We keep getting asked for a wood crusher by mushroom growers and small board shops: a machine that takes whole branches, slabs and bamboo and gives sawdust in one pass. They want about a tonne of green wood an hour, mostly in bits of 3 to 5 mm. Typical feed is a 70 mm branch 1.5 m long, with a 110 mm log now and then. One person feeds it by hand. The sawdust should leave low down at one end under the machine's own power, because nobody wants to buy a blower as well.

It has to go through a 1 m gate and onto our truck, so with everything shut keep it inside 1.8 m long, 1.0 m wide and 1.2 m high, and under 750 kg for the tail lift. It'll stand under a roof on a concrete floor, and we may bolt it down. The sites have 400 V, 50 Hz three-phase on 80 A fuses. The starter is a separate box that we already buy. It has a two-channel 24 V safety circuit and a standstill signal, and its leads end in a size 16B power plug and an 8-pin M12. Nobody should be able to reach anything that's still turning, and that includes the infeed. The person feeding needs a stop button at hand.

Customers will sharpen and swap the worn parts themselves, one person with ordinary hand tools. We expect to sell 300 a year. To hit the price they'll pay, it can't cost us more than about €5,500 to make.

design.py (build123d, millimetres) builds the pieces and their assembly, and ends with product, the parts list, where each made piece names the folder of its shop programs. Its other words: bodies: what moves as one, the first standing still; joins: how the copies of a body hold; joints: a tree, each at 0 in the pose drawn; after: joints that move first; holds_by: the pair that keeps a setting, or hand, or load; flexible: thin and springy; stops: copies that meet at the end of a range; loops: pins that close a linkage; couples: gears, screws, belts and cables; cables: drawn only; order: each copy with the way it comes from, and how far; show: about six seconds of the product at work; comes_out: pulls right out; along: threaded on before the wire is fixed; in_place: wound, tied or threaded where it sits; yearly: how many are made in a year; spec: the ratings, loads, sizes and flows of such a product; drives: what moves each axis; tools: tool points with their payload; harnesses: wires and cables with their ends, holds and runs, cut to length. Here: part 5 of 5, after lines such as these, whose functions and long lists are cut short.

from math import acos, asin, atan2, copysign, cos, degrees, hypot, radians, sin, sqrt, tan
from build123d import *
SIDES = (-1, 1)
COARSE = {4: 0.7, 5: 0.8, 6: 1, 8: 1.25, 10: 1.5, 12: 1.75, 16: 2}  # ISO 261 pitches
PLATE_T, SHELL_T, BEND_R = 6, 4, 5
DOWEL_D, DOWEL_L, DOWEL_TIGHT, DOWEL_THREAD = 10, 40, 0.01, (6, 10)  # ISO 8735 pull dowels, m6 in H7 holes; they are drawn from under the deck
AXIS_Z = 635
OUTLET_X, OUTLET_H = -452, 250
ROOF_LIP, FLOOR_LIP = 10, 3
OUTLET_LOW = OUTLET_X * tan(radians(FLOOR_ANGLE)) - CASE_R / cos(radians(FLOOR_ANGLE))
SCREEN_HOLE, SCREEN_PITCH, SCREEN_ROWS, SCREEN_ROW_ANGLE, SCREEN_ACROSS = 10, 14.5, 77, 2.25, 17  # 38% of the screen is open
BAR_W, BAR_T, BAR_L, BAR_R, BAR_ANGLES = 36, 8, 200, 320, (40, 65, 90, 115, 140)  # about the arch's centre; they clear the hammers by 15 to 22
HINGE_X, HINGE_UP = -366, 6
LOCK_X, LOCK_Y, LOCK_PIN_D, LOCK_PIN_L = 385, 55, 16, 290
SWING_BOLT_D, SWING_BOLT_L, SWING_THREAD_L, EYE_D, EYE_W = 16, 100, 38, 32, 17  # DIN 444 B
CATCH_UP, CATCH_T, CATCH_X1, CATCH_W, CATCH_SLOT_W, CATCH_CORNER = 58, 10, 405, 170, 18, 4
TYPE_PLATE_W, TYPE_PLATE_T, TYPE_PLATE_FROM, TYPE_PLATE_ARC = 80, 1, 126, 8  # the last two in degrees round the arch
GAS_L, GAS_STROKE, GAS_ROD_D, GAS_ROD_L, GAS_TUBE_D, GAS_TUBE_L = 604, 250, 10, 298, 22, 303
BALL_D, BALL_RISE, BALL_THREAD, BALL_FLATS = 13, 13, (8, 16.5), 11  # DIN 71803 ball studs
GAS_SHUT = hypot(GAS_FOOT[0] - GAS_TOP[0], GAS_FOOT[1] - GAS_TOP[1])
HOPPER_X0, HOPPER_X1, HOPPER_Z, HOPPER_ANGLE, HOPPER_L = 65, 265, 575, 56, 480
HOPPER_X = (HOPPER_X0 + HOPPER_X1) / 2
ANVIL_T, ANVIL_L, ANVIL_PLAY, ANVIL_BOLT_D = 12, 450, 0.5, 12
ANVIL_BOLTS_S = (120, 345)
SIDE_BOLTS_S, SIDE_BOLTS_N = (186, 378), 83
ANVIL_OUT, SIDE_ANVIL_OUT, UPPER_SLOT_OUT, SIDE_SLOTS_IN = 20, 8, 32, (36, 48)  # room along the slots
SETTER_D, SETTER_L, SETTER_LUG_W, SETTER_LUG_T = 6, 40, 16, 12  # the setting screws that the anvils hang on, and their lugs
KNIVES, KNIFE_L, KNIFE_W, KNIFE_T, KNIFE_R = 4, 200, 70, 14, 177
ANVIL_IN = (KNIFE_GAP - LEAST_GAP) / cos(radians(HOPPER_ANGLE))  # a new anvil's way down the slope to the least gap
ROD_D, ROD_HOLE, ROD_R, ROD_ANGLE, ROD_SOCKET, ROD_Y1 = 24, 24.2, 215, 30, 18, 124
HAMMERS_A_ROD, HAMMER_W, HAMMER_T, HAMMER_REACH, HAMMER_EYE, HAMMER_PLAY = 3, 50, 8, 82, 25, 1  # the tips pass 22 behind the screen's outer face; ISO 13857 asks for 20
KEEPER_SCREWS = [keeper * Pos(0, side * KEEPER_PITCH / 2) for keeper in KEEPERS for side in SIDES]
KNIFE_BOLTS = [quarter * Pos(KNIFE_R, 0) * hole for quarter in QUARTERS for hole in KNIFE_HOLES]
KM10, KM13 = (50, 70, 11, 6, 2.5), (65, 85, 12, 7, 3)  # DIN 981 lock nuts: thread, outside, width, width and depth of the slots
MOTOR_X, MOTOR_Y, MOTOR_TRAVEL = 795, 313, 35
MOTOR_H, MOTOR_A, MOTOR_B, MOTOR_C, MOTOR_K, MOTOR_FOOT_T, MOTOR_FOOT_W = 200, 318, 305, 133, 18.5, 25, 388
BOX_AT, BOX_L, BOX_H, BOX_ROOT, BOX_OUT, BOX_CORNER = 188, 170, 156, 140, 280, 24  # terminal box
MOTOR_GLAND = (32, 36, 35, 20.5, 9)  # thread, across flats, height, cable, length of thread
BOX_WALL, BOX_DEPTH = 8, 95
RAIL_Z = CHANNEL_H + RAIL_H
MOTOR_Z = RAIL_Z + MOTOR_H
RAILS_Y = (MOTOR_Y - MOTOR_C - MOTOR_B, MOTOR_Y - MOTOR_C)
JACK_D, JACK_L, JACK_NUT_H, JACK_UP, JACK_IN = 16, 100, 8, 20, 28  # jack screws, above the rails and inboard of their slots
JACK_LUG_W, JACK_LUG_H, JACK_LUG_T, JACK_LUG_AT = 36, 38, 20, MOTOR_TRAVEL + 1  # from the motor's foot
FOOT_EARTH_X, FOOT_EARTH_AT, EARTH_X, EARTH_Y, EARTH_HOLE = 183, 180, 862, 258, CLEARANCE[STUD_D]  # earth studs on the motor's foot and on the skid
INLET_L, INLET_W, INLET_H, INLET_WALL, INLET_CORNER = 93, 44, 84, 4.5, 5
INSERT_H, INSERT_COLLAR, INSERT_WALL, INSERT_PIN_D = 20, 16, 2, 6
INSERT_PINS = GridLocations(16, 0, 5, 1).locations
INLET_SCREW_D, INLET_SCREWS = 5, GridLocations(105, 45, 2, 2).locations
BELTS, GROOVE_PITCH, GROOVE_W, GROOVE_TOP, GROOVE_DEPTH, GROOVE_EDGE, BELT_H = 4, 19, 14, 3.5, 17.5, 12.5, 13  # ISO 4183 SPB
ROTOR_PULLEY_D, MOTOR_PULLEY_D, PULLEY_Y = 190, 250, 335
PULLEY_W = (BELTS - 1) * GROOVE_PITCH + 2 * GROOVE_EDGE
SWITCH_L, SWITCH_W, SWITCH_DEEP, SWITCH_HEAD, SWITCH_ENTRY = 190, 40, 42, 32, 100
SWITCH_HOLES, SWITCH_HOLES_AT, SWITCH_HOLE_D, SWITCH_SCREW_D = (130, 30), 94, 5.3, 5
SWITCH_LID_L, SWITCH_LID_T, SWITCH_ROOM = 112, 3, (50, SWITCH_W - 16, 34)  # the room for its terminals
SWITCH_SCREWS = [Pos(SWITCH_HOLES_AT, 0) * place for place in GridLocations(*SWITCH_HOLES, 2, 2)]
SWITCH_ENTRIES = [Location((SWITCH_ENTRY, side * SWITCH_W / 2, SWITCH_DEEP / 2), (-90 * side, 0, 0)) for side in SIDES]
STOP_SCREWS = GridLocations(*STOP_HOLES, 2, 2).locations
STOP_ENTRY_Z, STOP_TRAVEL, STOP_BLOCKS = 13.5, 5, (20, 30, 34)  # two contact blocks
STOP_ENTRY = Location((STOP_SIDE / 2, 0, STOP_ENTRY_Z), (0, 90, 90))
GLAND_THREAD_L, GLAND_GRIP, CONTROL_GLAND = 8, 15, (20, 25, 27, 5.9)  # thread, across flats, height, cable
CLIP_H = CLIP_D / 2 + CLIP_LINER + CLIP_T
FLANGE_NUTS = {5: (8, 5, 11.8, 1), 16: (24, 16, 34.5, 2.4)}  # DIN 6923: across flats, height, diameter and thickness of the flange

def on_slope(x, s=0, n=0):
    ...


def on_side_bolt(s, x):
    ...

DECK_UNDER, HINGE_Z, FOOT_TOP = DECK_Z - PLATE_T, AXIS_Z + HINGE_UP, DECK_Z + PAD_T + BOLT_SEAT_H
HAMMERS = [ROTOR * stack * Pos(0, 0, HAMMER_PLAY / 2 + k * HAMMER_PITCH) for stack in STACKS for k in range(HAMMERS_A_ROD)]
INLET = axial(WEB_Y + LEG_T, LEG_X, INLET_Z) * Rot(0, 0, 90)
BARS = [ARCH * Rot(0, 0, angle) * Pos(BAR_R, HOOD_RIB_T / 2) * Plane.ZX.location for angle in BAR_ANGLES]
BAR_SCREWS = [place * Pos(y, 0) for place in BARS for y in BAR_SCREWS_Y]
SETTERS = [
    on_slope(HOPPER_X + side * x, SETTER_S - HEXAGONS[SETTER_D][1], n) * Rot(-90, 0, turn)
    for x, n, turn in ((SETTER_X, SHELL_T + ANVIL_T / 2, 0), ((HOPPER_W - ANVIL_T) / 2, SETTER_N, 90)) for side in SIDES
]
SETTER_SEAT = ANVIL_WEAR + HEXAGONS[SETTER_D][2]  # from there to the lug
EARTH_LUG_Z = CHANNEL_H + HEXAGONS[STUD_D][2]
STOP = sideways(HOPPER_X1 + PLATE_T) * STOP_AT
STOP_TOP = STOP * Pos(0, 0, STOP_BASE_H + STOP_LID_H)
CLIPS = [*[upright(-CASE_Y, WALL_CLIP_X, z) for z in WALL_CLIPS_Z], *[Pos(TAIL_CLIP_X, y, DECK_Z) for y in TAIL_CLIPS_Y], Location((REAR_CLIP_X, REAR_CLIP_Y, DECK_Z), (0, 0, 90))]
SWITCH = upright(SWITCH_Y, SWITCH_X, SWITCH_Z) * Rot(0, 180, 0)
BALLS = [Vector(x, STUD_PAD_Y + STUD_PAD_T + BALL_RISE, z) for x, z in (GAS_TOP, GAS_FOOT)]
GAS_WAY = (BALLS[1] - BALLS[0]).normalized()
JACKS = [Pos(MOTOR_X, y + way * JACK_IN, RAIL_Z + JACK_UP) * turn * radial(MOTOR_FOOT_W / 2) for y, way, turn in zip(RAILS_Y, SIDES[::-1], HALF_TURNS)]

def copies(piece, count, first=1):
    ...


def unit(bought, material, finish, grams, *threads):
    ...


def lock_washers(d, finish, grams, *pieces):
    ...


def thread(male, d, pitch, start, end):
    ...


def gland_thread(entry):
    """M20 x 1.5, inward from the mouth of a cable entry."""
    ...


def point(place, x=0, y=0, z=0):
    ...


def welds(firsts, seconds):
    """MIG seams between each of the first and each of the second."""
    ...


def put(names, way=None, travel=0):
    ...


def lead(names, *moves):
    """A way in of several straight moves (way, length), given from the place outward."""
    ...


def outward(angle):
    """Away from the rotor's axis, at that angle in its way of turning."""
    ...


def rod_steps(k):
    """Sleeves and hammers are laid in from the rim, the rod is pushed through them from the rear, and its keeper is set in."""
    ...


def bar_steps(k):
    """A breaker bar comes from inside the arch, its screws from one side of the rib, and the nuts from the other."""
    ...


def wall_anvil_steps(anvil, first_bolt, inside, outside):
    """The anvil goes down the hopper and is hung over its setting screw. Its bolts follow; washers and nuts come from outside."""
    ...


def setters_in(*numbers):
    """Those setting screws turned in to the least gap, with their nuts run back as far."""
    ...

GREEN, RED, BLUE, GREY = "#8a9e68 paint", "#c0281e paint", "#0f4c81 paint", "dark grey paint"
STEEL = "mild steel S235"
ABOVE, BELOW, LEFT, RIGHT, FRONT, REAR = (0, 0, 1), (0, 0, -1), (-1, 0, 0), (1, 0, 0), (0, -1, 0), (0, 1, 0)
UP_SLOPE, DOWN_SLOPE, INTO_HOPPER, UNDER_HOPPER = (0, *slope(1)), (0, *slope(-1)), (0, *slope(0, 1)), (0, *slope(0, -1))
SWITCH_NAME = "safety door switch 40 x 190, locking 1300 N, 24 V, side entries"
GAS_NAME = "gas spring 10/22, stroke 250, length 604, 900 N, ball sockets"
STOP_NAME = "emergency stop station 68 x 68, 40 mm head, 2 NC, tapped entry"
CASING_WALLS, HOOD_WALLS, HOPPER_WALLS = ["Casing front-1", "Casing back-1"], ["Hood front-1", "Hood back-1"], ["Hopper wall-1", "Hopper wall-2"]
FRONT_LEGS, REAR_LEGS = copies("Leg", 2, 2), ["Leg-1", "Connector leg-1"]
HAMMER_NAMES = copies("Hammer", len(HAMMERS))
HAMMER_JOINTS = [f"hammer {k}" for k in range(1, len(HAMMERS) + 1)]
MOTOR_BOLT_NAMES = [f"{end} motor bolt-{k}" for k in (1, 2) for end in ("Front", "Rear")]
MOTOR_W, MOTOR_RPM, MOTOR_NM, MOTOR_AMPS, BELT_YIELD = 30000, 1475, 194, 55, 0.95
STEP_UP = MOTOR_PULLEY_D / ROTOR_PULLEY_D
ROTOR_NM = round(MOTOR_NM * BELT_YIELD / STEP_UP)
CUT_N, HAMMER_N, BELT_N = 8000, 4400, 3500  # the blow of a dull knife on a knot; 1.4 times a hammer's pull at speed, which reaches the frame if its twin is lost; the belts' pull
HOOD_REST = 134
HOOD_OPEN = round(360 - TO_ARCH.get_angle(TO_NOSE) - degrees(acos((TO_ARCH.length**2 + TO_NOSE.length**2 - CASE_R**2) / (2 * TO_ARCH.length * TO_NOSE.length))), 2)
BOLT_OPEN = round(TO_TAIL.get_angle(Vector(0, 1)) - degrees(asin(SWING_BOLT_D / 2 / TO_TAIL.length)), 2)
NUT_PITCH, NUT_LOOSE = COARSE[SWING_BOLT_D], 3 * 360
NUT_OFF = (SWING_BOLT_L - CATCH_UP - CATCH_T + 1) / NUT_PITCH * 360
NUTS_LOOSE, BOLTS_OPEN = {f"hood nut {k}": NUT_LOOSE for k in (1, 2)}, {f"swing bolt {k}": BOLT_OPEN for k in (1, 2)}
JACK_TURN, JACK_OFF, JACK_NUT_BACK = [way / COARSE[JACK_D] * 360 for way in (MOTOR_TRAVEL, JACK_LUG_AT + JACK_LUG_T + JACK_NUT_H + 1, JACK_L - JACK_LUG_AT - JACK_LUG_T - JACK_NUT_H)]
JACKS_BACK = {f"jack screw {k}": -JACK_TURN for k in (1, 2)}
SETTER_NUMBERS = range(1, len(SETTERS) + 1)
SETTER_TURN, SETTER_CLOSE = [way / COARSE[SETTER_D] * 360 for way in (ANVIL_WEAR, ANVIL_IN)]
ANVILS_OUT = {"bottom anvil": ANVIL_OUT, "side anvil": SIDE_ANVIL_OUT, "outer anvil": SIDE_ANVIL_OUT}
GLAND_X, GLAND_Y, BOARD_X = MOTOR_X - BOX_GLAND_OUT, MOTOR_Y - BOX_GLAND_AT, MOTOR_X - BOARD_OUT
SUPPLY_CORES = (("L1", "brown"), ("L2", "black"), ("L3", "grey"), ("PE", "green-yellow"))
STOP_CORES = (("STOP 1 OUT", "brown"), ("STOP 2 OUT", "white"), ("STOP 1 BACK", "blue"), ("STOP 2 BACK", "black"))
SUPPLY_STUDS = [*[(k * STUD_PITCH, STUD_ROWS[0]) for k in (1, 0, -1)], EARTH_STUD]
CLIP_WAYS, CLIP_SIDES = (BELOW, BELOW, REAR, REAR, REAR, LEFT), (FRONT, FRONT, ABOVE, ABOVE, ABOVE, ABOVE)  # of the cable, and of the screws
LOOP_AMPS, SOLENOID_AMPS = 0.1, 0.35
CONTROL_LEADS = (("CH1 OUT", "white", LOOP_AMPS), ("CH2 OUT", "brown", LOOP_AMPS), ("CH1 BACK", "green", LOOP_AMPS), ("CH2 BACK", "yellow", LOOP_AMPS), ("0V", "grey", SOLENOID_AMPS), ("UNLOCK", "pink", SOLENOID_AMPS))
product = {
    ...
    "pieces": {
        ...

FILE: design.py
        "Cap seal": unit("rotary shaft seal 45 x 62 x 8, type A, nbr", "rubber", "black rubber", 25),
        "Crest seal": unit("self-adhesive half-round sponge strip 20 x 10, closed-cell EPDM, 490 long", "foam", "black rubber", 11),
        "Bearing nut": unit("bearing lock nut KM10, M50 x 1.5", "mild steel", "steel", 150, thread(False, KM10[0], 1.5, 0, KM10[2])),
        "Hub nut": unit("bearing lock nut KM13, M65 x 2", "mild steel", "steel", 210, thread(False, KM13[0], 2, 0, KM13[2])),
        "Bearing tab washer": unit("tab washer MB10", "mild steel", "steel", 16),
        "Hub tab washer": unit("tab washer MB13", "mild steel", "steel", 30),
        "Hub key": unit("parallel key DIN6885 A 18 x 11 x 70, steel C45", "steel C45", "bright steel", 103),
        "Pulley key": unit("parallel key DIN6885 A 12 x 8 x 80, steel C45", "steel C45", "bright steel", 58),
        "Motor key": unit("parallel key DIN6885 A 16 x 10 x 100, steel C45", "steel C45", "bright steel", 121),
        "Belt": {**unit("V-belt SPB, 16.3 x 13, pitch length 2400", "rubber", "black rubber", 468), "flexible": True},
        "Swing bolt": unit("eye bolt DIN444 B M16 x 100", "mild steel", "zinc steel", 210, thread(True, SWING_BOLT_D, NUT_PITCH, SWING_BOLT_L - SWING_THREAD_L, SWING_BOLT_L)),
        "Hood nut": unit("serrated flange nut M16, class 8, zinc plated, DIN 6923", "steel, class 8", "zinc steel", 52, thread(False, SWING_BOLT_D, NUT_PITCH, 0, FLANGE_NUTS[SWING_BOLT_D][1])),
        "Grease nipple": unit("grease nipple M6, DIN 71412 A, straight", "zinc steel", GREEN, 3.1, thread(True, 6, 1, -5.5, 0)),
        "Gas spring tube": unit(GAS_NAME, STEEL, "black paint", 244),
        "Gas spring rod": unit(GAS_NAME, "steel C35", "chrome", 210),
        "Ball stud": unit(GAS_NAME, "zinc steel", "zinc steel", 20.5, thread(True, BALL_THREAD[0], COARSE[BALL_THREAD[0]], 0, -BALL_THREAD[1])),
        "Switch body": unit(SWITCH_NAME, "pa6-gf30", "red plastic", 480, *map(gland_thread, SWITCH_ENTRIES)),
        "Switch lid": unit(SWITCH_NAME, "pa6-gf30", "red plastic", 20),
        "Switch tongue": unit("straight tongue 16 x 3 x 74 for a guard lock", "stainless steel", "steel", 25),
        "Stop base": unit(STOP_NAME, "abs", "grey plastic", 71, gland_thread(STOP_ENTRY)),
        "Stop lid": unit(STOP_NAME, "abs", "yellow plastic", 54),
        "Stop head": unit(STOP_NAME, "pa6", "red plastic", 14),
        "Setting screw": {"bought": "ISO4017 M6x40"},
        "Setting nut": {"bought": "ISO4032 M6"},
        "Anvil bolt": {"bought": "ISO10642 M12x40", "finish": GREEN},
        "Anvil washer": unit("large or penny washer ISO7093 M12, 37 x 3, zinc steel", "mild steel", GREEN, 22),
        "Anvil nut washer": {"bought": "ISO7089 M12", "finish": GREEN},
        "Anvil nut": {"bought": "ISO7040 M12", "finish": GREEN},
        "Knife bolt": {"bought": "ISO10642 M12x45"},
        "Bar screw": {"bought": "ISO10642 M8x30"},
        "Bar nut": {"bought": "ISO7040 M8"},
        "Knife washer": {"bought": "ISO7089 M12"},
        "Knife nut": {"bought": "ISO7040 M12"},
        "Keeper screw": {"bought": "ISO4017 M8x20"},
        **lock_washers(6, "zinc steel", 0.8, "Intake washer"),
        **lock_washers(6, RED, 0.8, "Cap washer"),
        **lock_washers(8, "zinc steel", 1.6, "Keeper washer", "Earth washer", "Guard washer"),
        **lock_washers(12, "zinc steel", 3, "Rail bolt washer"),
        **lock_washers(16, GREEN, 7, "Housing washer"),
        **lock_washers(16, "zinc steel", 7, "Rotor lock washer"),
        **lock_washers(20, "zinc steel", 9.5, "Motor lock washer"),
        "Switch nut": unit("serrated flange nut M5, class 8, zinc plated, DIN 6923", "steel, class 8", "zinc steel", 2.1, thread(False, SWITCH_SCREW_D, COARSE[SWITCH_SCREW_D], 0, FLANGE_NUTS[SWITCH_SCREW_D][1])),
        "Split pin": unit("opened split pin ISO1234 3.2 x 20, in 12 mm pin, zinc-plated steel", "mild steel", GREEN, 1.4),
        "Cap screw": {"bought": "ISO4017 M6x25", "finish": RED},
        "Housing bolt": {"bought": "ISO4017 M16x45", "finish": GREEN},
        "Housing dowel": unit("pull dowel ISO 8735 A 10 m6 x 40, M6 inside thread, air flat, hardened", "bearing steel 100Cr6", "ground steel", 21.8, thread(False, DOWEL_THREAD[0], COARSE[DOWEL_THREAD[0]], 0, DOWEL_THREAD[1])),
        "Intake screw": {"bought": "ISO4017 M6x12"},
        "Rail stud": {"bought": "ROD M12x95"},
        "Rail bolt": {"bought": "ISO4017 M12x20"},
        "Rail nut": {"bought": "ISO7040 M12"},
        "Rail washer": {"bought": "ISO7089 M12"},
        "Jack screw": {"bought": "ISO4017 M16x100"},
        "Jack nut": {"bought": "ISO4035 M16"},
        "Front motor bolt": {"bought": "ISO4017 M16x70", "finish": "blackened steel"},
        "Rear motor bolt": {"bought": "ISO4017 M16x90", "finish": "blackened steel"},
        "Motor washer": {"bought": "ISO7089 M16", "finish": "blackened steel"},
        "Motor nut": {"bought": "ISO7040 M16", "finish": "blackened steel"},
        "Connector screw": {"bought": "ISO4762 M5x12"},
        "Clip screw": {"bought": "ISO4762 M5x8"},
        "Clip washer": {"bought": "ISO7089 M5"},
        "Earth stud": {"bought": "ISO4017 M8x25"},
        "Earth nut": {"bought": "ISO4032 M8"},
        "Rotor end screw": {"bought": "ISO4017 M16x40"},
        "Motor end screw": {"bought": "ISO4017 M20x45"},
        "Guard screw": {"bought": "ISO4017 M8x20"},
        "Bracket bolt": {"bought": "ISO4017 M10x30"},
        "Bracket washer": {"bought": "ISO7089 M10"},
        "Bracket nut": {"bought": "ISO7040 M10"},
        "Switch screw": {"bought": "ISO4762 M5x55"},
        "Tongue screw": {"bought": "ISO4762 M5x16"},
        "Stop screw": {"bought": "ISO4762 M4x8"},
    },
    "bodies": {
        "frame": ["Skid rail-1"],
        "rotor": [
            "Shaft-1", "Disc-1", "Hub-1", "Rod ring-1", "Hub key-1", "Hub tab washer-1", "Hub nut-1", "Rotor pulley-1", "Pulley key-1", "Rotor end washer-1", "Rotor lock washer-1", "Rotor end screw-1",
            *[name for piece in ("Paddle", "Knife", "Knife shim", "Hammer rod", "Rod keeper", "Short sleeve", "Middle sleeve") for name in copies(piece, KNIVES)],
            *[name for piece in ("Long sleeve", "Keeper washer", "Keeper screw") for name in copies(piece, 2 * KNIVES)],
            *[name for piece in ("Knife bolt", "Knife washer", "Knife nut") for name in copies(piece, len(KNIFE_BOLTS))],
            *[name for piece in ("Bearing inner", "Bearing tab washer", "Bearing nut") for name in copies(piece, 2)],
        ],
        **{joint: [name] for joint, name in zip(HAMMER_JOINTS, HAMMER_NAMES)},
        "hood": [
            *HOOD_WALLS, "Hood wrapper-1", "Hood lip-1", "Lip spacer-1", "Crest lip-1", "Crest seal-1", "Hinge tube-1", "Hood catch-1", "Hood handle-1", "Type plate-1", *copies("Hood sill", 2), *copies("Hood strip", 3),
            *copies("Hood rib", len(BARS)), *copies("Breaker bar", len(BARS)), *copies("Bar screw", len(BAR_SCREWS)), *copies("Bar nut", len(BAR_SCREWS)),
            "Tongue bracket-1", "Switch tongue-1", *copies("Tongue screw", 2), *copies("Switch nut", 2, 5), "Arm foot-1", "Spring arm-1", "Stud pad-1", "Ball stud-1",
        ],
        "gas spring tube": ["Gas spring tube-1"],
        "gas spring rod": ["Gas spring rod-1"],
        **{f"swing bolt {k}": [f"Swing bolt-{k}"] for k in (1, 2)},
        **{f"hood nut {k}": [f"Hood nut-{k}"] for k in (1, 2)},
        "bottom anvil": ["Bottom anvil-1", *copies("Anvil bolt", 2), *copies("Anvil washer", 2), *copies("Anvil nut washer", 2), *copies("Anvil nut", 2)],
        "side anvil": ["Side anvil-1", *copies("Anvil bolt", 2, 3), *copies("Anvil washer", 2, 3), *copies("Anvil nut washer", 2, 3), *copies("Anvil nut", 2, 3)],
        "outer anvil": ["Outer anvil-1", *copies("Anvil bolt", 2, 5), *copies("Anvil washer", 2, 5), *copies("Anvil nut washer", 2, 5), *copies("Anvil nut", 2, 5)],
        "motor": ["Motor housing-1", "Motor cowl-1", "Terminal lid-1", "Motor gland-1", "Slot cover-1", *copies("Cover arm", 2), *MOTOR_BOLT_NAMES, *[name for piece in ("Bolt plate", "Motor washer", "Motor nut") for name in copies(piece, 4)]],
        "motor shaft": ["Motor shaft-1", "Motor key-1", "Motor pulley-1", "Motor end washer-1", "Motor lock washer-1", "Motor end screw-1"],
        **{f"jack screw {k}": [f"Jack screw-{k}"] for k in (1, 2)},
        **{f"jack nut {k}": [f"Jack nut-{k}"] for k in (1, 2)},
        **{f"setting {piece} {k}": [f"Setting {piece}-{k}"] for piece in ("screw", "nut") for k in SETTER_NUMBERS},
        "stop button": ["Stop head-1"],
    },
    "joins": [
        *welds(["Skid rail-1", "Rear skid rail-1"], [*copies("Cross member", 2), *copies("Motor member", 2)]),
        *welds(["Skid rail-1", "Apron-1", "Front deck-1"], FRONT_LEGS),
        *welds(["Rear skid rail-1", "Apron-2", "Rear deck-1"], REAR_LEGS),
        *[join for k, leg in enumerate(REAR_LEGS + FRONT_LEGS, 1) for join in welds([f"Gusset-{k}"], [leg, "Skid rail-1" if k > 2 else "Rear skid rail-1"])],
        *welds(["Front deck-1"], ["Apron-1", "Casing front-1", "Deck nose-1", "Deck tail-1", "Bearing pad-1", "Hopper post-1", "Cover lug-1"]),
        *welds(["Rear deck-1"], ["Apron-2", "Casing back-1", "Deck nose-1", "Deck tail-1", "Bearing pad-2", "Switch stand-1"]),
        *welds(["Front deck-1", "Apron-1", "Casing front-1"], copies("Deck rib", 2)),
        *welds(["Rear deck-1", "Apron-2", "Casing back-1"], copies("Deck rib", 2, 3)),
        *welds(CASING_WALLS, ["Casing floor-1", "Casing end-1"]),
        *welds(["Casing front-1"], ["Screen ledge-1", "Hinge lug-1", *HOPPER_WALLS, "Hopper floor-1", "Hopper back-1"]),
        *welds(["Casing back-1"], ["Screen ledge-2", "Hinge lug-2"]),
        *welds(["Casing floor-1"], ["Deck tail-1", *copies("Lock lug", 4)]),
        *welds(["Casing end-1"], ["Deck nose-1"]),
        *welds(["Lock pin-1"], ["Lock lug-1", "Lock lug-4"]),
        *welds(HOPPER_WALLS, ["Hopper floor-1", "Hopper back-1", "Hopper roof-1", "Hopper rim-1"]),
        *welds(["Hopper roof-1", "Casing front-1"], ["Throat deflector-1"]),
        *welds(["Hopper floor-1"], ["Hopper post-1", *copies("Setting lug", 2)]),
        *welds(["Hopper wall-1"], ["Setting lug-3"]),
        *welds(["Hopper wall-2"], ["Setting lug-4", "Stop pad-1"]),
        *welds(["Screen-1"], copies("Screen end", 2)),
        *[["Screen-1", ledge, "rests"] for ledge in copies("Screen ledge", 2)],
        *welds([*HOOD_WALLS, *copies("Hood sill", 2), *copies("Hood rib", len(BARS)), "Crest lip-1"], ["Hood wrapper-1"]),
        ["Crest seal-1", "Crest lip-1", "glue"],
        ["Type plate-1", "Hood wrapper-1", "glue"],
        *welds(["Hood wrapper-1"], ["Hinge tube-1", "Hood catch-1", "Hood handle-1"]),
        *welds(["Hood front-1"], ["Hood strip-1", "Lip spacer-1"]),
        *welds(["Lip spacer-1", "Hood wrapper-1"], ["Hood lip-1"]),
        *welds(["Hood back-1"], ["Hood strip-2", "Hood strip-3", "Tongue bracket-1", "Arm foot-1"]),
        *welds(["Spring arm-1"], ["Arm foot-1", "Stud pad-1"]),
        *welds(["Leg-1"], ["Spring anchor-1"]),
        *welds(["Disc-1"], ["Hub-1"]),
        *welds(["Disc-1", "Rod ring-1"], copies("Paddle", KNIVES)),
        *[join for k in (1, 2) for join in welds([f"Motor rail-{k}"], [f"Rail block-{k}", f"Jack lug-{k}"])],
        *welds(["Guard back-1"], ["Deck bracket-1", "Skid bracket-1", "Shaft shroud-1", *copies("Guard post", 2)]),
        *welds(["Slot cover-1"], copies("Cover arm", 2)),
        *welds(["Guard face-1"], ["Guard band-1"]),
        *[[f"Bearing inner-{k}", "Shaft-1", "press"] for k in (1, 2)],
        *[[f"Housing dowel-{k}", f"{piece}-{(k + 1) // 2}", "press"] for k in range(1, 5) for piece in ("Bearing pad", "Bearing housing")],
        *[[f"Shaft seal-{k}", f"Bearing housing-{k}", "press"] for k in (1, 2)],  # the seals' rubber rims are 0.3 larger than their seats until fitted
        ["Cap seal-1", "Through cap-1", "press"],
    ],
    "joints": [
        {"name": "rotor", "type": "hinge", "on": "frame", "moves": "rotor", "at": [0, 0, AXIS_Z], "axis": REAR},
        {"name": "belt tension", "type": "slide", "on": "frame", "moves": "motor", "at": [MOTOR_X, RAILS_Y[0], RAIL_Z], "axis": RIGHT, "range": [-MOTOR_TRAVEL, MOTOR_TRAVEL], "after": JACKS_BACK, "holds_by": ["Motor housing-1", "Motor rail-1"]},
        *[
            {
                "name": f"jack screw {k}", "type": "screw", "on": "frame", "moves": f"jack screw {k}", "at": list(place.position), "axis": way, "pitch": COARSE[JACK_D],
                "range": [-JACK_OFF, JACK_TURN], "comes_out": True, "after": {f"jack nut {k}": -JACK_TURN, f"jack screw {3 - k}": -JACK_TURN, "belt tension": way[0] * MOTOR_TRAVEL},
            }
            for k, place, way in zip((1, 2), JACKS, (LEFT, RIGHT))
        ],
        *[
            {"name": f"jack nut {k}", "type": "screw", "on": f"jack screw {k}", "moves": f"jack nut {k}", "at": point(place, z=JACK_LUG_AT + JACK_LUG_T), "axis": way, "pitch": COARSE[JACK_D], "range": [-JACK_NUT_BACK, 0]}
            for k, place, way in zip((1, 2), JACKS, (LEFT, RIGHT))
        ],
        {"name": "motor shaft", "type": "hinge", "on": "motor", "moves": "motor shaft", "at": [MOTOR_X, MOTOR_Y, MOTOR_Z], "axis": REAR},
        *[{"name": joint, "type": "hinge", "on": "rotor", "moves": joint, "at": list(place.position), "axis": REAR, "holds_by": "load"} for joint, place in zip(HAMMER_JOINTS, HAMMERS)],
        # The hood also waits for its switch to let the tongue go
        {"name": "hood", "type": "hinge", "on": "frame", "moves": "hood", "at": [HINGE_X, 0, HINGE_Z], "axis": FRONT, "range": [0, HOOD_OPEN], "holds_by": ["Gas spring tube-1", "Gas spring rod-1"], "after": {**NUTS_LOOSE, **BOLTS_OPEN}},
        # Both ends of the gas spring are balls that swing in one plane
        {"name": "gas spring swing", "type": "hinge", "on": "hood", "moves": "gas spring tube", "at": list(BALLS[0]), "axis": REAR},
        {"name": "gas spring", "type": "slide", "on": "gas spring tube", "moves": "gas spring rod", "at": list(BALLS[1]), "axis": list(GAS_WAY), "range": [GAS_L - GAS_STROKE - GAS_SHUT, GAS_L - GAS_SHUT]},
        *[{"name": f"swing bolt {k}", "type": "hinge", "on": "frame", "moves": f"swing bolt {k}", "at": [LOCK_X, side * LOCK_Y, AXIS_Z], "axis": REAR, "range": [0, BOLT_OPEN], "after": {f"hood nut {k}": NUT_LOOSE}} for k, side in enumerate(SIDES, 1)],
        *[{"name": f"hood nut {k}", "type": "screw", "on": f"swing bolt {k}", "moves": f"hood nut {k}", "at": [LOCK_X, side * LOCK_Y, AXIS_Z + CATCH_UP + CATCH_T], "axis": ABOVE, "pitch": NUT_PITCH, "range": [0, NUT_OFF], "comes_out": True} for k, side in enumerate(SIDES, 1)],
        # Each anvil slides with its two nuts slack and the rotor at rest. Its weight and the cut can only push it onto its setting screws, which are locked at the gap that a feeler finds.
        # The ranges are those of new anvils; as they are reground, screws and slots let them follow by 20.
        {"name": "bottom anvil", "type": "slide", "on": "frame", "moves": "bottom anvil", "at": list(on_slope(HOPPER_X, ANVIL_BOLTS_S[0]).position), "axis": UP_SLOPE, "range": [-ANVIL_IN, ANVIL_OUT], "after": setters_in(1, 2), "holds_by": ["Anvil washer-1", "Hopper floor-1"]},
        {"name": "side anvil", "type": "slide", "on": "frame", "moves": "side anvil", "at": list(on_side_bolt(SIDE_BOLTS_S[0], HOPPER_X0).position), "axis": UP_SLOPE, "range": [-ANVIL_IN, SIDE_ANVIL_OUT], "after": setters_in(3), "holds_by": ["Anvil washer-3", "Hopper wall-1"]},
        {"name": "outer anvil", "type": "slide", "on": "frame", "moves": "outer anvil", "at": list(on_side_bolt(SIDE_BOLTS_S[0], HOPPER_X1).position), "axis": UP_SLOPE, "range": [-ANVIL_IN, SIDE_ANVIL_OUT], "after": setters_in(4), "holds_by": ["Anvil washer-5", "Hopper wall-2"]},
        *[
            {"name": f"setting screw {k}", "type": "screw", "on": "frame", "moves": f"setting screw {k}", "at": point(place, z=-SETTER_SEAT), "axis": DOWN_SLOPE, "pitch": COARSE[SETTER_D], "range": [0, SETTER_TURN], "after": {f"setting nut {k}": -SETTER_TURN}}
            for k, place in enumerate(SETTERS, 1)
        ],
        *[
            {"name": f"setting nut {k}", "type": "screw", "on": f"setting screw {k}", "moves": f"setting nut {k}", "at": point(place, z=-SETTER_SEAT), "axis": DOWN_SLOPE, "pitch": COARSE[SETTER_D], "range": [-SETTER_TURN, 0]}
            for k, place in enumerate(SETTERS, 1)
        ],
        {"name": "stop button", "type": "slide", "on": "frame", "moves": "stop button", "at": point(STOP_TOP), "axis": LEFT, "range": [0, STOP_TRAVEL], "holds_by": ["Stop head-1", "Stop lid-1"]},
    ],
    "stops": [
        {"joint": "hood", "at": 0, "between": ["Hood wrapper-1", "Casing floor-1"]},
        {"joint": "hood", "at": HOOD_OPEN, "between": ["Hood wrapper-1", "Deck nose-1"]},
        *[{"joint": f"swing bolt {k}", "at": at, "between": [f"Swing bolt-{k}", other]} for k in (1, 2) for at, other in ((0, "Hood catch-1"), (BOLT_OPEN, "Deck tail-1"))],
        *[{"joint": f"hood nut {k}", "at": 0, "between": [f"Hood nut-{k}", "Hood catch-1"]} for k in (1, 2)],
        *[{"joint": "belt tension", "at": way * MOTOR_TRAVEL, "between": ["Front motor bolt-2", "Motor rail-1"]} for way in SIDES],
        *[{"joint": f"jack nut {k}", "at": at, "between": [f"Jack nut-{k}", f"{other}-{k}"]} for k in (1, 2) for at, other in ((0, "Jack lug"), (-JACK_NUT_BACK, "Jack screw"))],
        {"joint": "bottom anvil", "at": -ANVIL_IN, "between": ["Bottom anvil-1", "Setting screw-1"]},
        {"joint": "side anvil", "at": -ANVIL_IN, "between": ["Side anvil-1", "Setting screw-3"]},
        {"joint": "outer anvil", "at": -ANVIL_IN, "between": ["Outer anvil-1", "Setting screw-4"]},
        {"joint": "bottom anvil", "at": ANVIL_OUT, "between": ["Anvil bolt-1", "Hopper floor-1"]},
        {"joint": "side anvil", "at": SIDE_ANVIL_OUT, "between": ["Anvil bolt-3", "Hopper wall-1"]},
        {"joint": "outer anvil", "at": SIDE_ANVIL_OUT, "between": ["Anvil bolt-5", "Hopper wall-2"]},
        *[{"joint": f"setting nut {k}", "at": at, "between": [f"Setting nut-{k}", f"{other}-{k}"]} for k in SETTER_NUMBERS for at, other in ((0, "Setting lug"), (-SETTER_TURN, "Setting screw"))],
    ],
    # The motor drives the rotor; its torque and speed are given behind the belts, at the rotor
    "couples": [{"follows": "motor shaft", "drive": "rotor", "between": ["Motor pulley-1", "Rotor pulley-1"], "belt": belt} for belt in copies("Belt", BELTS)],
    "loops": [{"between": ["gas spring rod", "frame"], "at": list(BALLS[1]), "axis": REAR}],
    "drives": [{"joint": "rotor", "by": ["Motor housing-1", "Motor shaft-1"], "rated": ROTOR_NM, "peak": round(2.2 * ROTOR_NM), "speed": round(6 * MOTOR_RPM * STEP_UP), "brake": False}],
    # At 1941 rpm, four slices of 2 a turn let the wood in at 0.46 m/s. Cutting takes 20 J a cm3 in slices of 0.5, 14 in slices of 1 and 10 in slices of 2.
    # A 70 branch takes 18 kW, which leaves 10 for the hammers, and a 100 log 180 N m for 3 s. For logs to 130 the shims come out: 210 N m for 6 s, against a peak of 308.
    # The screen sets the output of 1.2 to 1.5 t/h: a branch of 70 x 1500 every 15 s.
    "tools": [{"on": "Bottom anvil-1", "at": list(on_slope(HOPPER_X, ANVIL_L / 2, SHELL_T + ANVIL_T).position), "payload_kg": 20}],  # a green log, 130 x 1500
    # The starter (isolator, 80 A fuses, contactor, soft starter, overload relay, safety relay, standstill monitor, 24 V supply) stands apart.
    # Power: 3 x 400 V, 55 A and earth from the starter, at the heavy-duty connector, by "Motor supply" to U1, V1 and W1 of the motor, which is linked in delta.
    # Control: two channels of 24 V DC, 0.1 A from the safety relay, at the M12 connector; the relay trips if they differ or touch.
    # Channel 1: pin 1, the hood switch's door contact, the stop button's first contact, pin 3. Channel 2: pin 2, the switch's lock contact, the button's second contact, pin 4.
    # Hood lock: its spring holds the tongue while the rotor coasts. At standstill, 24 V DC, 0.35 A on pins 6 and 5 works its solenoid.
    "harnesses": [
        {
            "name": "Motor supply",
            "after": "@connector",
            "ends": {
                "inlet": {"by": "strip", "at": point(INLET, z=MOTOR_GLAND[4]), "along": REAR},
                **{f"pin {net}": {"on": "Connector insert-1", "by": "ferrule", "at": point(INLET * pin, z=INLET_H - INSERT_H), "out": FRONT, "amps": 80, "mm2": 16} for (net, _), pin in zip(SUPPLY_CORES, INSERT_PINS[1:])},
                "jacket": {"by": "strip", "body": "motor", "at": [GLAND_X, GLAND_Y, MOTOR_Z - BOX_H / 2 + BOX_WALL + 2], "along": ABOVE},
                **{net: {"on": "Motor housing-1", "by": "ring M8", "at": [BOARD_X, GLAND_Y - along, MOTOR_Z + up], "out": BELOW, "row": LEFT} for (net, _), (along, up) in zip(SUPPLY_CORES, SUPPLY_STUDS)},
            },
            "holds": {
                "entry": {"by": "Motor gland-2", "at": point(INLET, z=-GLAND_GRIP), "along": FRONT},
                "gland": {"by": "Motor gland-1", "at": [GLAND_X, GLAND_Y, MOTOR_Z - BOX_H / 2 - GLAND_GRIP], "along": ABOVE},
            },
            "runs": [
                ["inlet", 24, "entry", 570, "gland", 26, "jacket"],
                *[["inlet", length, f"pin {net}"] for (net, _), length in zip(SUPPLY_CORES, (54, 50, 54, 74))],
                *[["jacket", length, net] for (net, _), length in zip(SUPPLY_CORES, (89, 84, 89, 135))],
            ],
            "cables": [{"kind": "4x16 cable", "from": "inlet", "to": "jacket", "cores": [[net, str(k), str(k), colour, 0 if net == "PE" else MOTOR_AMPS] for k, (net, colour) in enumerate(SUPPLY_CORES, 1)]}],
            "wires": [[net, f"{strip}.{k}", f"{end}.1", f"16 mm2 {colour}", 0 if net == "PE" else MOTOR_AMPS] for k, (net, colour) in enumerate(SUPPLY_CORES, 1) for strip, end in (("inlet", f"pin {net}"), ("jacket", net))],
        },
        {
            "name": "Earth bond",
            "after": "Earth nut-1",
            "ends": {
                "motor": {"on": "Motor housing-1", "by": "ring M8", "at": [MOTOR_X + FOOT_EARTH_X, MOTOR_Y - FOOT_EARTH_AT, RAIL_Z + MOTOR_FOOT_T], "out": RIGHT, "row": ABOVE},
                "skid": {"on": "Earth stud-1", "by": "ring M8", "at": [EARTH_X, EARTH_Y, EARTH_LUG_Z], "out": RIGHT, "row": ABOVE},
            },
            "runs": [["motor", 300, "skid"]],
            "wires": [["PE", "motor.1", "skid.1", "16 mm2 green-yellow flex"]],
        },
        {
            "name": "Hood switch lead",
            "after": "Control socket-1",
            "ends": {
                "socket": {"on": "Control socket-1", "by": "lead", "at": point(SWITCH * SWITCH_ENTRIES[1], z=-GLAND_THREAD_L), "out": BELOW, "row": REAR, "pitch": 2.5},
                "switch": {"on": "Switch body-1", "by": "ferrule", "at": point(SWITCH, SWITCH_ENTRY + SWITCH_ROOM[0] / 2, 0, SWITCH_DEEP / 2), "out": RIGHT, "row": REAR, "pitch": 6},
            },
            "runs": [["socket", 27, "switch"]],
            "wires": [[net, f"socket.{k}", f"switch.{k}", f"AWG24 {colour}", amps] for k, (net, colour, amps) in enumerate(CONTROL_LEADS, 1)],
        },
        {
            "name": "Stop loop",
            "after": f"Clip screw-{len(CLIPS)}",
            "ends": {
                "button": {"on": "Stop base-1", "by": "ferrule", "at": point(STOP, STOP_BLOCKS[0] / 2, 0, STOP_ENTRY_Z), "out": BELOW, "row": REAR, "pitch": 6},
                "jacket": {"by": "strip", "at": point(SWITCH * SWITCH_ENTRIES[0], z=-GLAND_THREAD_L), "along": ABOVE},
                "switch": {"on": "Switch body-1", "by": "ferrule", "at": point(SWITCH, SWITCH_ENTRY - SWITCH_ROOM[0] / 2, 0, SWITCH_DEEP / 2), "out": LEFT, "row": REAR, "pitch": 6},
            },
            "holds": {
                "first gland": {"by": "Control gland-2", "at": point(STOP * STOP_ENTRY, z=GLAND_GRIP), "along": BELOW},
                **{f"clip {k}": {"by": f"Clip liner-{k}", "at": point(place, z=CLIP_H), "along": way} for k, (place, way) in enumerate(zip(CLIPS, CLIP_WAYS), 1)},
                "last gland": {"by": "Control gland-1", "at": point(SWITCH * SWITCH_ENTRIES[0], z=GLAND_GRIP), "along": ABOVE},
            },
            "runs": [["button", 34, "first gland", 146, "clip 1", 106, "clip 2", 135, "clip 3", 111, "clip 4", 111, "clip 5", 133, "clip 6", 140, "last gland", 23, "jacket"], ["jacket", 27, "switch"]],
            "cables": [{"kind": "4x0.5 cable", "from": "button", "to": "jacket", "cores": [[net, str(k), str(k), colour, LOOP_AMPS] for k, (net, colour) in enumerate(STOP_CORES, 1)]}],
            "wires": [[net, f"jacket.{k}", f"switch.{k}", f"0.5 mm2 {colour}", LOOP_AMPS] for k, (net, colour) in enumerate(STOP_CORES, 1)],
        },
    ],
    "order": [
        # Each weldment is finished and painted before anything is screwed to it; the captive swing bolts and the earth stud's seat are masked.
        # Ball studs, the motor bolts in their plates, and the screws of clips, stop button and connector are set with thread locker.
        # frame
        put("Rear skid rail-1"),
        put([*copies("Cross member", 2), *copies("Motor member", 2)], FRONT, 60),
        put("Skid rail-1", FRONT, 60),
        put(REAR_LEGS + FRONT_LEGS, ABOVE, 60),
        put(copies("Gusset", 4), ABOVE, 480),
        put("Spring anchor-1", REAR, 30),
        put(copies("Apron", 2), ABOVE, 80),
        # lower casing, with the deck closed round it
        {"group": "casing", "steps": [
            put("Casing back-1"),
            put("Screen ledge-2", FRONT, 30),
            put(["Casing floor-1", "Casing end-1"], FRONT, 40),
            {"group": "front wall", "steps": [put("Casing front-1"), put("Screen ledge-1", REAR, 30)]},
            put("@front wall", FRONT, 40),
            put("Hinge lug-1", FRONT, 30),
            put("Hinge lug-2", REAR, 30),
            put(copies("Lock lug", 4), RIGHT, 40),
            put(copies("Swing bolt", 2), RIGHT, 50),
            put("Lock pin-1", FRONT, 240),
        ]},
        put("@casing", ABOVE, 480),
        put(copies("Deck rib", 4), ABOVE, 60),
        put("Front deck-1", FRONT, 150),
        put("Rear deck-1", REAR, 150),
        put("Deck nose-1", LEFT, 120),
        put("Deck tail-1", RIGHT, 100),
        put([*copies("Bearing pad", 2), "Switch stand-1", "Cover lug-1"], ABOVE, 60),
        {"group": "hopper", "steps": [
            put("Hopper wall-1"),
            put("Setting lug-3", RIGHT, 30),
            {"group": "hopper's floor", "steps": [put("Hopper floor-1"), put(copies("Setting lug", 2), INTO_HOPPER, 30)]},
            put("@hopper's floor", RIGHT, 30),
            put("Hopper back-1", RIGHT, 30),
            {"group": "roof", "steps": [put("Hopper roof-1"), put("Throat deflector-1", FRONT, 80)]},
            put("@roof", RIGHT, 200),
            {"group": "outer wall", "steps": [put("Hopper wall-2"), put("Setting lug-4", LEFT, 30)]},
            put("@outer wall", RIGHT, 30),
            put("Stop pad-1", RIGHT, 30),
            put("Hopper rim-1", ABOVE, 40),
        ]},
        put("@hopper", FRONT, 160),
        put("Hopper post-1", FRONT, 60),
        {"group": "screen", "steps": [put("Screen-1"), put(copies("Screen end", 2), ABOVE, 30)]},
        put("@screen", ABOVE, 720),

        # rotor and bearings
        {"group": "rotor", "steps": [
            put("Disc-1"),
            put("Hub-1", REAR, 60),
            put(copies("Paddle", KNIVES), REAR, 100),
            put("Rod ring-1", REAR, 30),  # the weldment is now relieved, machined and balanced
            *[put(copies(piece, KNIVES), FRONT, 30) for piece in ("Knife shim", "Knife")],
            put(copies("Knife bolt", len(KNIFE_BOLTS)), FRONT, 60),
            *[lead(copies(piece, 3, 3 * k + 1), (REAR, 30), (outward(k * 360 / KNIVES), 230)) for piece in ("Knife washer", "Knife nut") for k in range(KNIVES)],
            *[step for k in range(KNIVES) for step in rod_steps(k)],
            *[put(copies(piece, len(KEEPER_SCREWS)), REAR, 40) for piece in ("Keeper washer", "Keeper screw")],
            {"group": "shaft", "steps": [put("Shaft-1"), put("Hub key-1", RIGHT, 20)]},
            put("@shaft", FRONT, 560),
            put("Hub tab washer-1", REAR, 440),
            put("Hub nut-1", REAR, 440),
            {"group": "rear housing", "steps": [put("Bearing housing-2"), put("Shaft seal-2", REAR, 60), put("Grease nipple-2", ABOVE, 20)]},
            put("@rear housing", REAR, 210),
            put(["Bearing outer-2", "Bearing inner-2"], REAR, 200),
            put("Bearing tab washer-2", REAR, 170),
            put("Bearing nut-2", REAR, 170),
            {"group": "through cap", "steps": [put("Through cap-1"), put("Cap seal-1", FRONT, 30)]},
            put("@through cap", REAR, 170),
            *[put(copies(piece, 3, 4), REAR, 40) for piece in ("Cap washer", "Cap screw")],
        ]},
        put("@rotor", ABOVE, 720),  # it hangs level from a paddle, and stays on the hook until both housings are dowelled
        {"group": "front housing", "steps": [put("Bearing housing-1"), put("Shaft seal-1", FRONT, 60), put("Grease nipple-1", ABOVE, 20)]},
        put("@front housing", FRONT, 80),
        put(["Bearing outer-1", "Bearing inner-1"], FRONT, 60),
        put("Bearing tab washer-1", FRONT, 30),
        put("Bearing nut-1", FRONT, 30),
        put("Blind cap-1", FRONT, 30),
        *[put(copies(piece, 3), FRONT, 40) for piece in ("Cap washer", "Cap screw")],
        *[lead(copies("Housing dowel", 2, first), (BELOW, 45), (way, 200)) for first, way in ((1, FRONT), (3, REAR))],
        *[lead(copies(piece, 2, first), (ABOVE, 48), (way, 200)) for piece in ("Housing washer", "Housing bolt") for first, way in ((1, FRONT), (3, REAR))],
        put("Intake guard-1", ABOVE, 480),
        *[put(copies(piece, 2), ABOVE, 480) for piece in ("Intake washer", "Intake screw")],
        lead("Shaft cover-1", (ABOVE, 160), (LEFT, 20), (ABOVE, 320)),  # past the hopper's rim
        *[put(f"{piece}-{k}", way, travel) for k, way, travel in ((3, ABOVE, 480), (4, RIGHT, 30)) for piece in ("Intake washer", "Intake screw")],
        # anvils
        *[{"group": f"setter {k}", "steps": [put(f"Setting screw-{k}"), put(f"Setting nut-{k}", DOWN_SLOPE, 25)]} for k in SETTER_NUMBERS],
        *[lead(f"@setter {k}", (UP_SLOPE, 20), (inside, 20), (UP_SLOPE, 200)) for k, inside in enumerate((INTO_HOPPER, INTO_HOPPER, RIGHT, LEFT), 1)],
        *wall_anvil_steps("Side anvil-1", 3, RIGHT, LEFT),
        *wall_anvil_steps("Outer anvil-1", 5, LEFT, RIGHT),
        lead("Bottom anvil-1", (UP_SLOPE, 30), (INTO_HOPPER, 14), (UP_SLOPE, 510)),
        lead(copies("Anvil bolt", 2), (INTO_HOPPER, 45), (UP_SLOPE, 450)),
        *[put(copies(piece, 2), UNDER_HOPPER, 30) for piece in ("Anvil washer", "Anvil nut washer", "Anvil nut")],
        # hood switch and stop button
        put("Switch body-1", REAR, 40),
        put(copies("Switch screw", len(SWITCH_SCREWS)), REAR, 60),
        lead(copies("Switch nut", len(SWITCH_SCREWS)), (FRONT, 8), (ABOVE, 80)),
        put("Control gland-1", BELOW, 15),
        put("Control socket-1", ABOVE, 15),
        put("Stop base-1", RIGHT, 30),
        put(copies("Stop screw", len(STOP_SCREWS)), RIGHT, 45),
        put("Control gland-2", BELOW, 15),
        *[put([f"{piece}-{k}" for piece in pieces], side, 20) for k, side in enumerate(CLIP_SIDES, 1) for pieces in (["Clip band", "Clip liner"], ["Clip washer"], ["Clip screw"])],
        put(["Stop lid-1", "Stop head-1"], RIGHT, 30),
        put("Switch lid-1", REAR, 20),
        # hood
        {"group": "hood", "steps": [
            put("Hood wrapper-1"),
            put("Hood back-1", REAR, 30),
            put("Crest lip-1", FRONT, 30),
            put(copies("Hood sill", 2), BELOW, 20),
            *[put(f"Hood rib-{k}", outward(180 - angle), 60) for k, angle in enumerate(BAR_ANGLES, 1)],
            {"group": "hood's front", "steps": [put("Hood front-1"), put("Lip spacer-1", REAR, 30), put("Hood lip-1", REAR, 30)]},
            put("@hood's front", FRONT, 30),
            put("Hood strip-1", FRONT, 30),
            put(["Hood strip-2", "Hood strip-3"], REAR, 30),
            put(["Tongue bracket-1", "Arm foot-1"], REAR, 30),
            put("Spring arm-1", REAR, 30),
            put("Stud pad-1", REAR, 30),
            put("Hinge tube-1", LEFT, 30),
            put(["Hood catch-1", "Hood handle-1"], RIGHT, 80),  # tube and catch are tacked with the hood lying on the casing
            *[step for k in range(len(BARS)) for step in bar_steps(k)],
            put("Crest seal-1", FRONT, 30),
            put("Type plate-1", outward(-TYPE_PLATE_FROM), 20),
        ]},
        put("@hood", ABOVE, 420),
        put("Hinge pin-1", FRONT, 330),
        {**put(copies("Split pin", 2)), "in_place": "opened"},
        put(copies("Hood nut", 2), ABOVE, 45),
        put("Switch tongue-1", ABOVE, 80),
        put(copies("Tongue screw", 2), RIGHT, 20),
        put(copies("Switch nut", 2, 5), LEFT, 20),
        put([*copies("Ball stud", 2), "Gas spring tube-1", "Gas spring rod-1"], REAR, 30),  # the studs go in first; the spring, strapped a little short, is snapped on with the hood over its hinge
        # motor
        {"group": "motor", "steps": [  # its rails are bolted on while it hangs from the hook
            put(["Motor housing-1", "Motor cowl-1", "Motor shaft-1"]),
            {"group": "slot cover", "steps": [put("Slot cover-1"), put(copies("Cover arm", 2), FRONT, 30)]},
            put("@slot cover", REAR, 280),
            put("Motor key-1", RIGHT, 15),
            put("Motor gland-1", BELOW, 15),
            *[{"group": f"rail {k}", "steps": [put(f"Motor rail-{k}"), put(f"Rail block-{k}", BELOW, 30), put(f"Jack lug-{k}", ABOVE, 30)]} for k in (1, 2)],
            *[put(f"@rail {k}", BELOW, 60) for k in (1, 2)],
            *[put(copies(piece, 2, first), way, 55) for piece in ("Motor washer", "Motor nut") for first, way in ((1, LEFT), (3, RIGHT))],
            *[{"group": f"motor bolt {k}", "steps": [put(f"Bolt plate-{k}"), put(bolt, BELOW, 95)]} for k, bolt in enumerate(MOTOR_BOLT_NAMES, 1)],
            *[put(f"@motor bolt {k}", BELOW, 130) for k in range(1, 5)],
        ]},
        put(copies("Rail spacer", 2), ABOVE, 60),
        put("@motor", ABOVE, 950),
        put(copies("Rail stud", 2), ABOVE, 80),
        put(copies("Rail washer", 2), ABOVE, 30),
        put(copies("Rail nut", 2), ABOVE, 30),
        *[lead(copies(piece, 2, 3), (BELOW, 25), (RIGHT, 40), (FRONT, 105), (ABOVE, 70), (LEFT, 110), (FRONT, 420)) for piece in ("Rail washer", "Rail nut")],
        *[lead(names, (BELOW, 30), (RIGHT, 60)) for names in (copies("Rail bolt washer", 2), copies("Rail bolt", 2))],
        *[{"group": f"jack {k}", "steps": [put(f"Jack screw-{k}"), put(f"Jack nut-{k}", way, 70)]} for k, way in ((1, LEFT), (2, RIGHT))],
        put("@jack 1", RIGHT, 60),
        lead("@jack 2", (LEFT, 60), (ABOVE, 30), (REAR, 300)),
        {"group": "connector", "steps": [put(["Connector housing-1", "Connector insert-1"]), put("Motor gland-2", FRONT, 15)]},  # the insert is wired outside its housing, and the gland is tightened last
        put("@connector", REAR, 120),
        put(copies("Connector screw", len(INLET_SCREWS)), REAR, 100),
        put("Terminal lid-1", LEFT, 30),
        put("Earth stud-1", BELOW, 30),
        put("Earth nut-1", ABOVE, 25),
        put("Earth washer-1", ABOVE, 25),
        put("Earth nut-2", ABOVE, 25),
        # belt drive and guard
        {"group": "guard back", "steps": [put("Guard back-1"), put(["Deck bracket-1", "Skid bracket-1", "Shaft shroud-1"], FRONT, 30), put(copies("Guard post", 2), REAR, 30)]},
        put("@guard back", REAR, 200),
        *[put(copies(piece, 2), ABOVE, 480) for piece in ("Bracket washer", "Bracket bolt")],
        *[lead(copies(piece, 2, 3), (ABOVE, 33), (LEFT, 260), (ABOVE, 920)) for piece in ("Bracket washer", "Bracket bolt")],
        put(copies("Bracket nut", 4), BELOW, 20),
        put("Pulley key-1", RIGHT, 15),
        put(["Rotor pulley-1", "Motor pulley-1"], REAR, 150),
        put(["Rotor end washer-1", "Motor end washer-1"], REAR, 50),
        put(["Rotor lock washer-1", "Motor lock washer-1"], REAR, 50),
        put(["Rotor end screw-1", "Motor end screw-1"], REAR, 80),
        {**put(copies("Belt", BELTS)), "in_place": "wound"},  # endless belts, laid over the rims with the motor slid in
        {"group": "guard cover", "steps": [put("Guard face-1"), put("Guard band-1", FRONT, 30)]},
        put("@guard cover", REAR, 150),
        put(copies("Guard washer", 2), REAR, 10),
        put(copies("Guard screw", 2), REAR, 30),
    ],
    "show": [
        {"move": {"rotor": 720}, "seconds": 1, "steady": True},
        {"move": {"stop button": STOP_TRAVEL, **NUTS_LOOSE}, "seconds": 0.4},
        {"move": {**BOLTS_OPEN, **ANVILS_OUT}, "seconds": 0.4},
        {"move": {"hood": HOOD_REST}, "seconds": 1.2},
        {"move": {"rotor": 900, **dict.fromkeys(HAMMER_JOINTS, -60)}, "seconds": 0.8},  # under the open hood the rotor turns by hand only
        {"move": {"rotor": 1440, **dict.fromkeys(HAMMER_JOINTS, 0)}, "seconds": 1.6, "steady": True},
        {"move": {"hood": 0, **dict.fromkeys(ANVILS_OUT, 0)}, "seconds": 1},
        {"move": dict.fromkeys(BOLTS_OPEN, 0), "seconds": 0.3},
        {"move": dict.fromkeys(["stop button", *NUTS_LOOSE], 0), "seconds": 0.3},
    ],
    "spec": {
        "grams": 640000,
        "size": [1560, 880, 1010],
        "volts": 400,
        "watts": MOTOR_W,
        "mates": [["Motor shaft-1", "keyed shaft 55"], ["Motor pulley-1", "keyed hub 55"], ["Shaft-1", "keyed shaft 40"], ["Rotor pulley-1", "keyed hub 40"], ["Hub-1", "keyed hub 65"], ["Bearing nut-1", "KM nut 10"], ["Shaft-1", "KM 10 thread"], ["Control socket-1", "M12 male"]],
        "loads": [
            {"joint": "rotor", "newton_metres": ROTOR_NM},
            {"on": "Bottom anvil-1", "newtons": CUT_N, "way": BELOW, "at": list(on_slope(HOPPER_X, ANVIL_T, SHELL_T + ANVIL_T).position)},
            {"on": "Hammer-2", "newtons": HAMMER_N, "way": outward(ROD_ANGLE), "at": list((HAMMERS[1] * Pos(HAMMER_REACH, 0, HAMMER_T / 2)).position)},
            {"on": "Rotor pulley-1", "newtons": BELT_N, "way": list(Vector(MOTOR_X, 0, MOTOR_Z - AXIS_Z).normalized()), "at": [0, PULLEY_Y + PULLEY_W / 2, AXIS_Z]},
        ],
        "flows": [{"of": "air", "in": list(on_slope(HOPPER_X, ANVIL_L, SIDE_BOLTS_N).position), "out": [OUTLET_X + ROOF_LIP, 0, AXIS_Z + OUTLET_LOW + OUTLET_H / 2], "bore": SCREEN_HOLE}],
    },
}
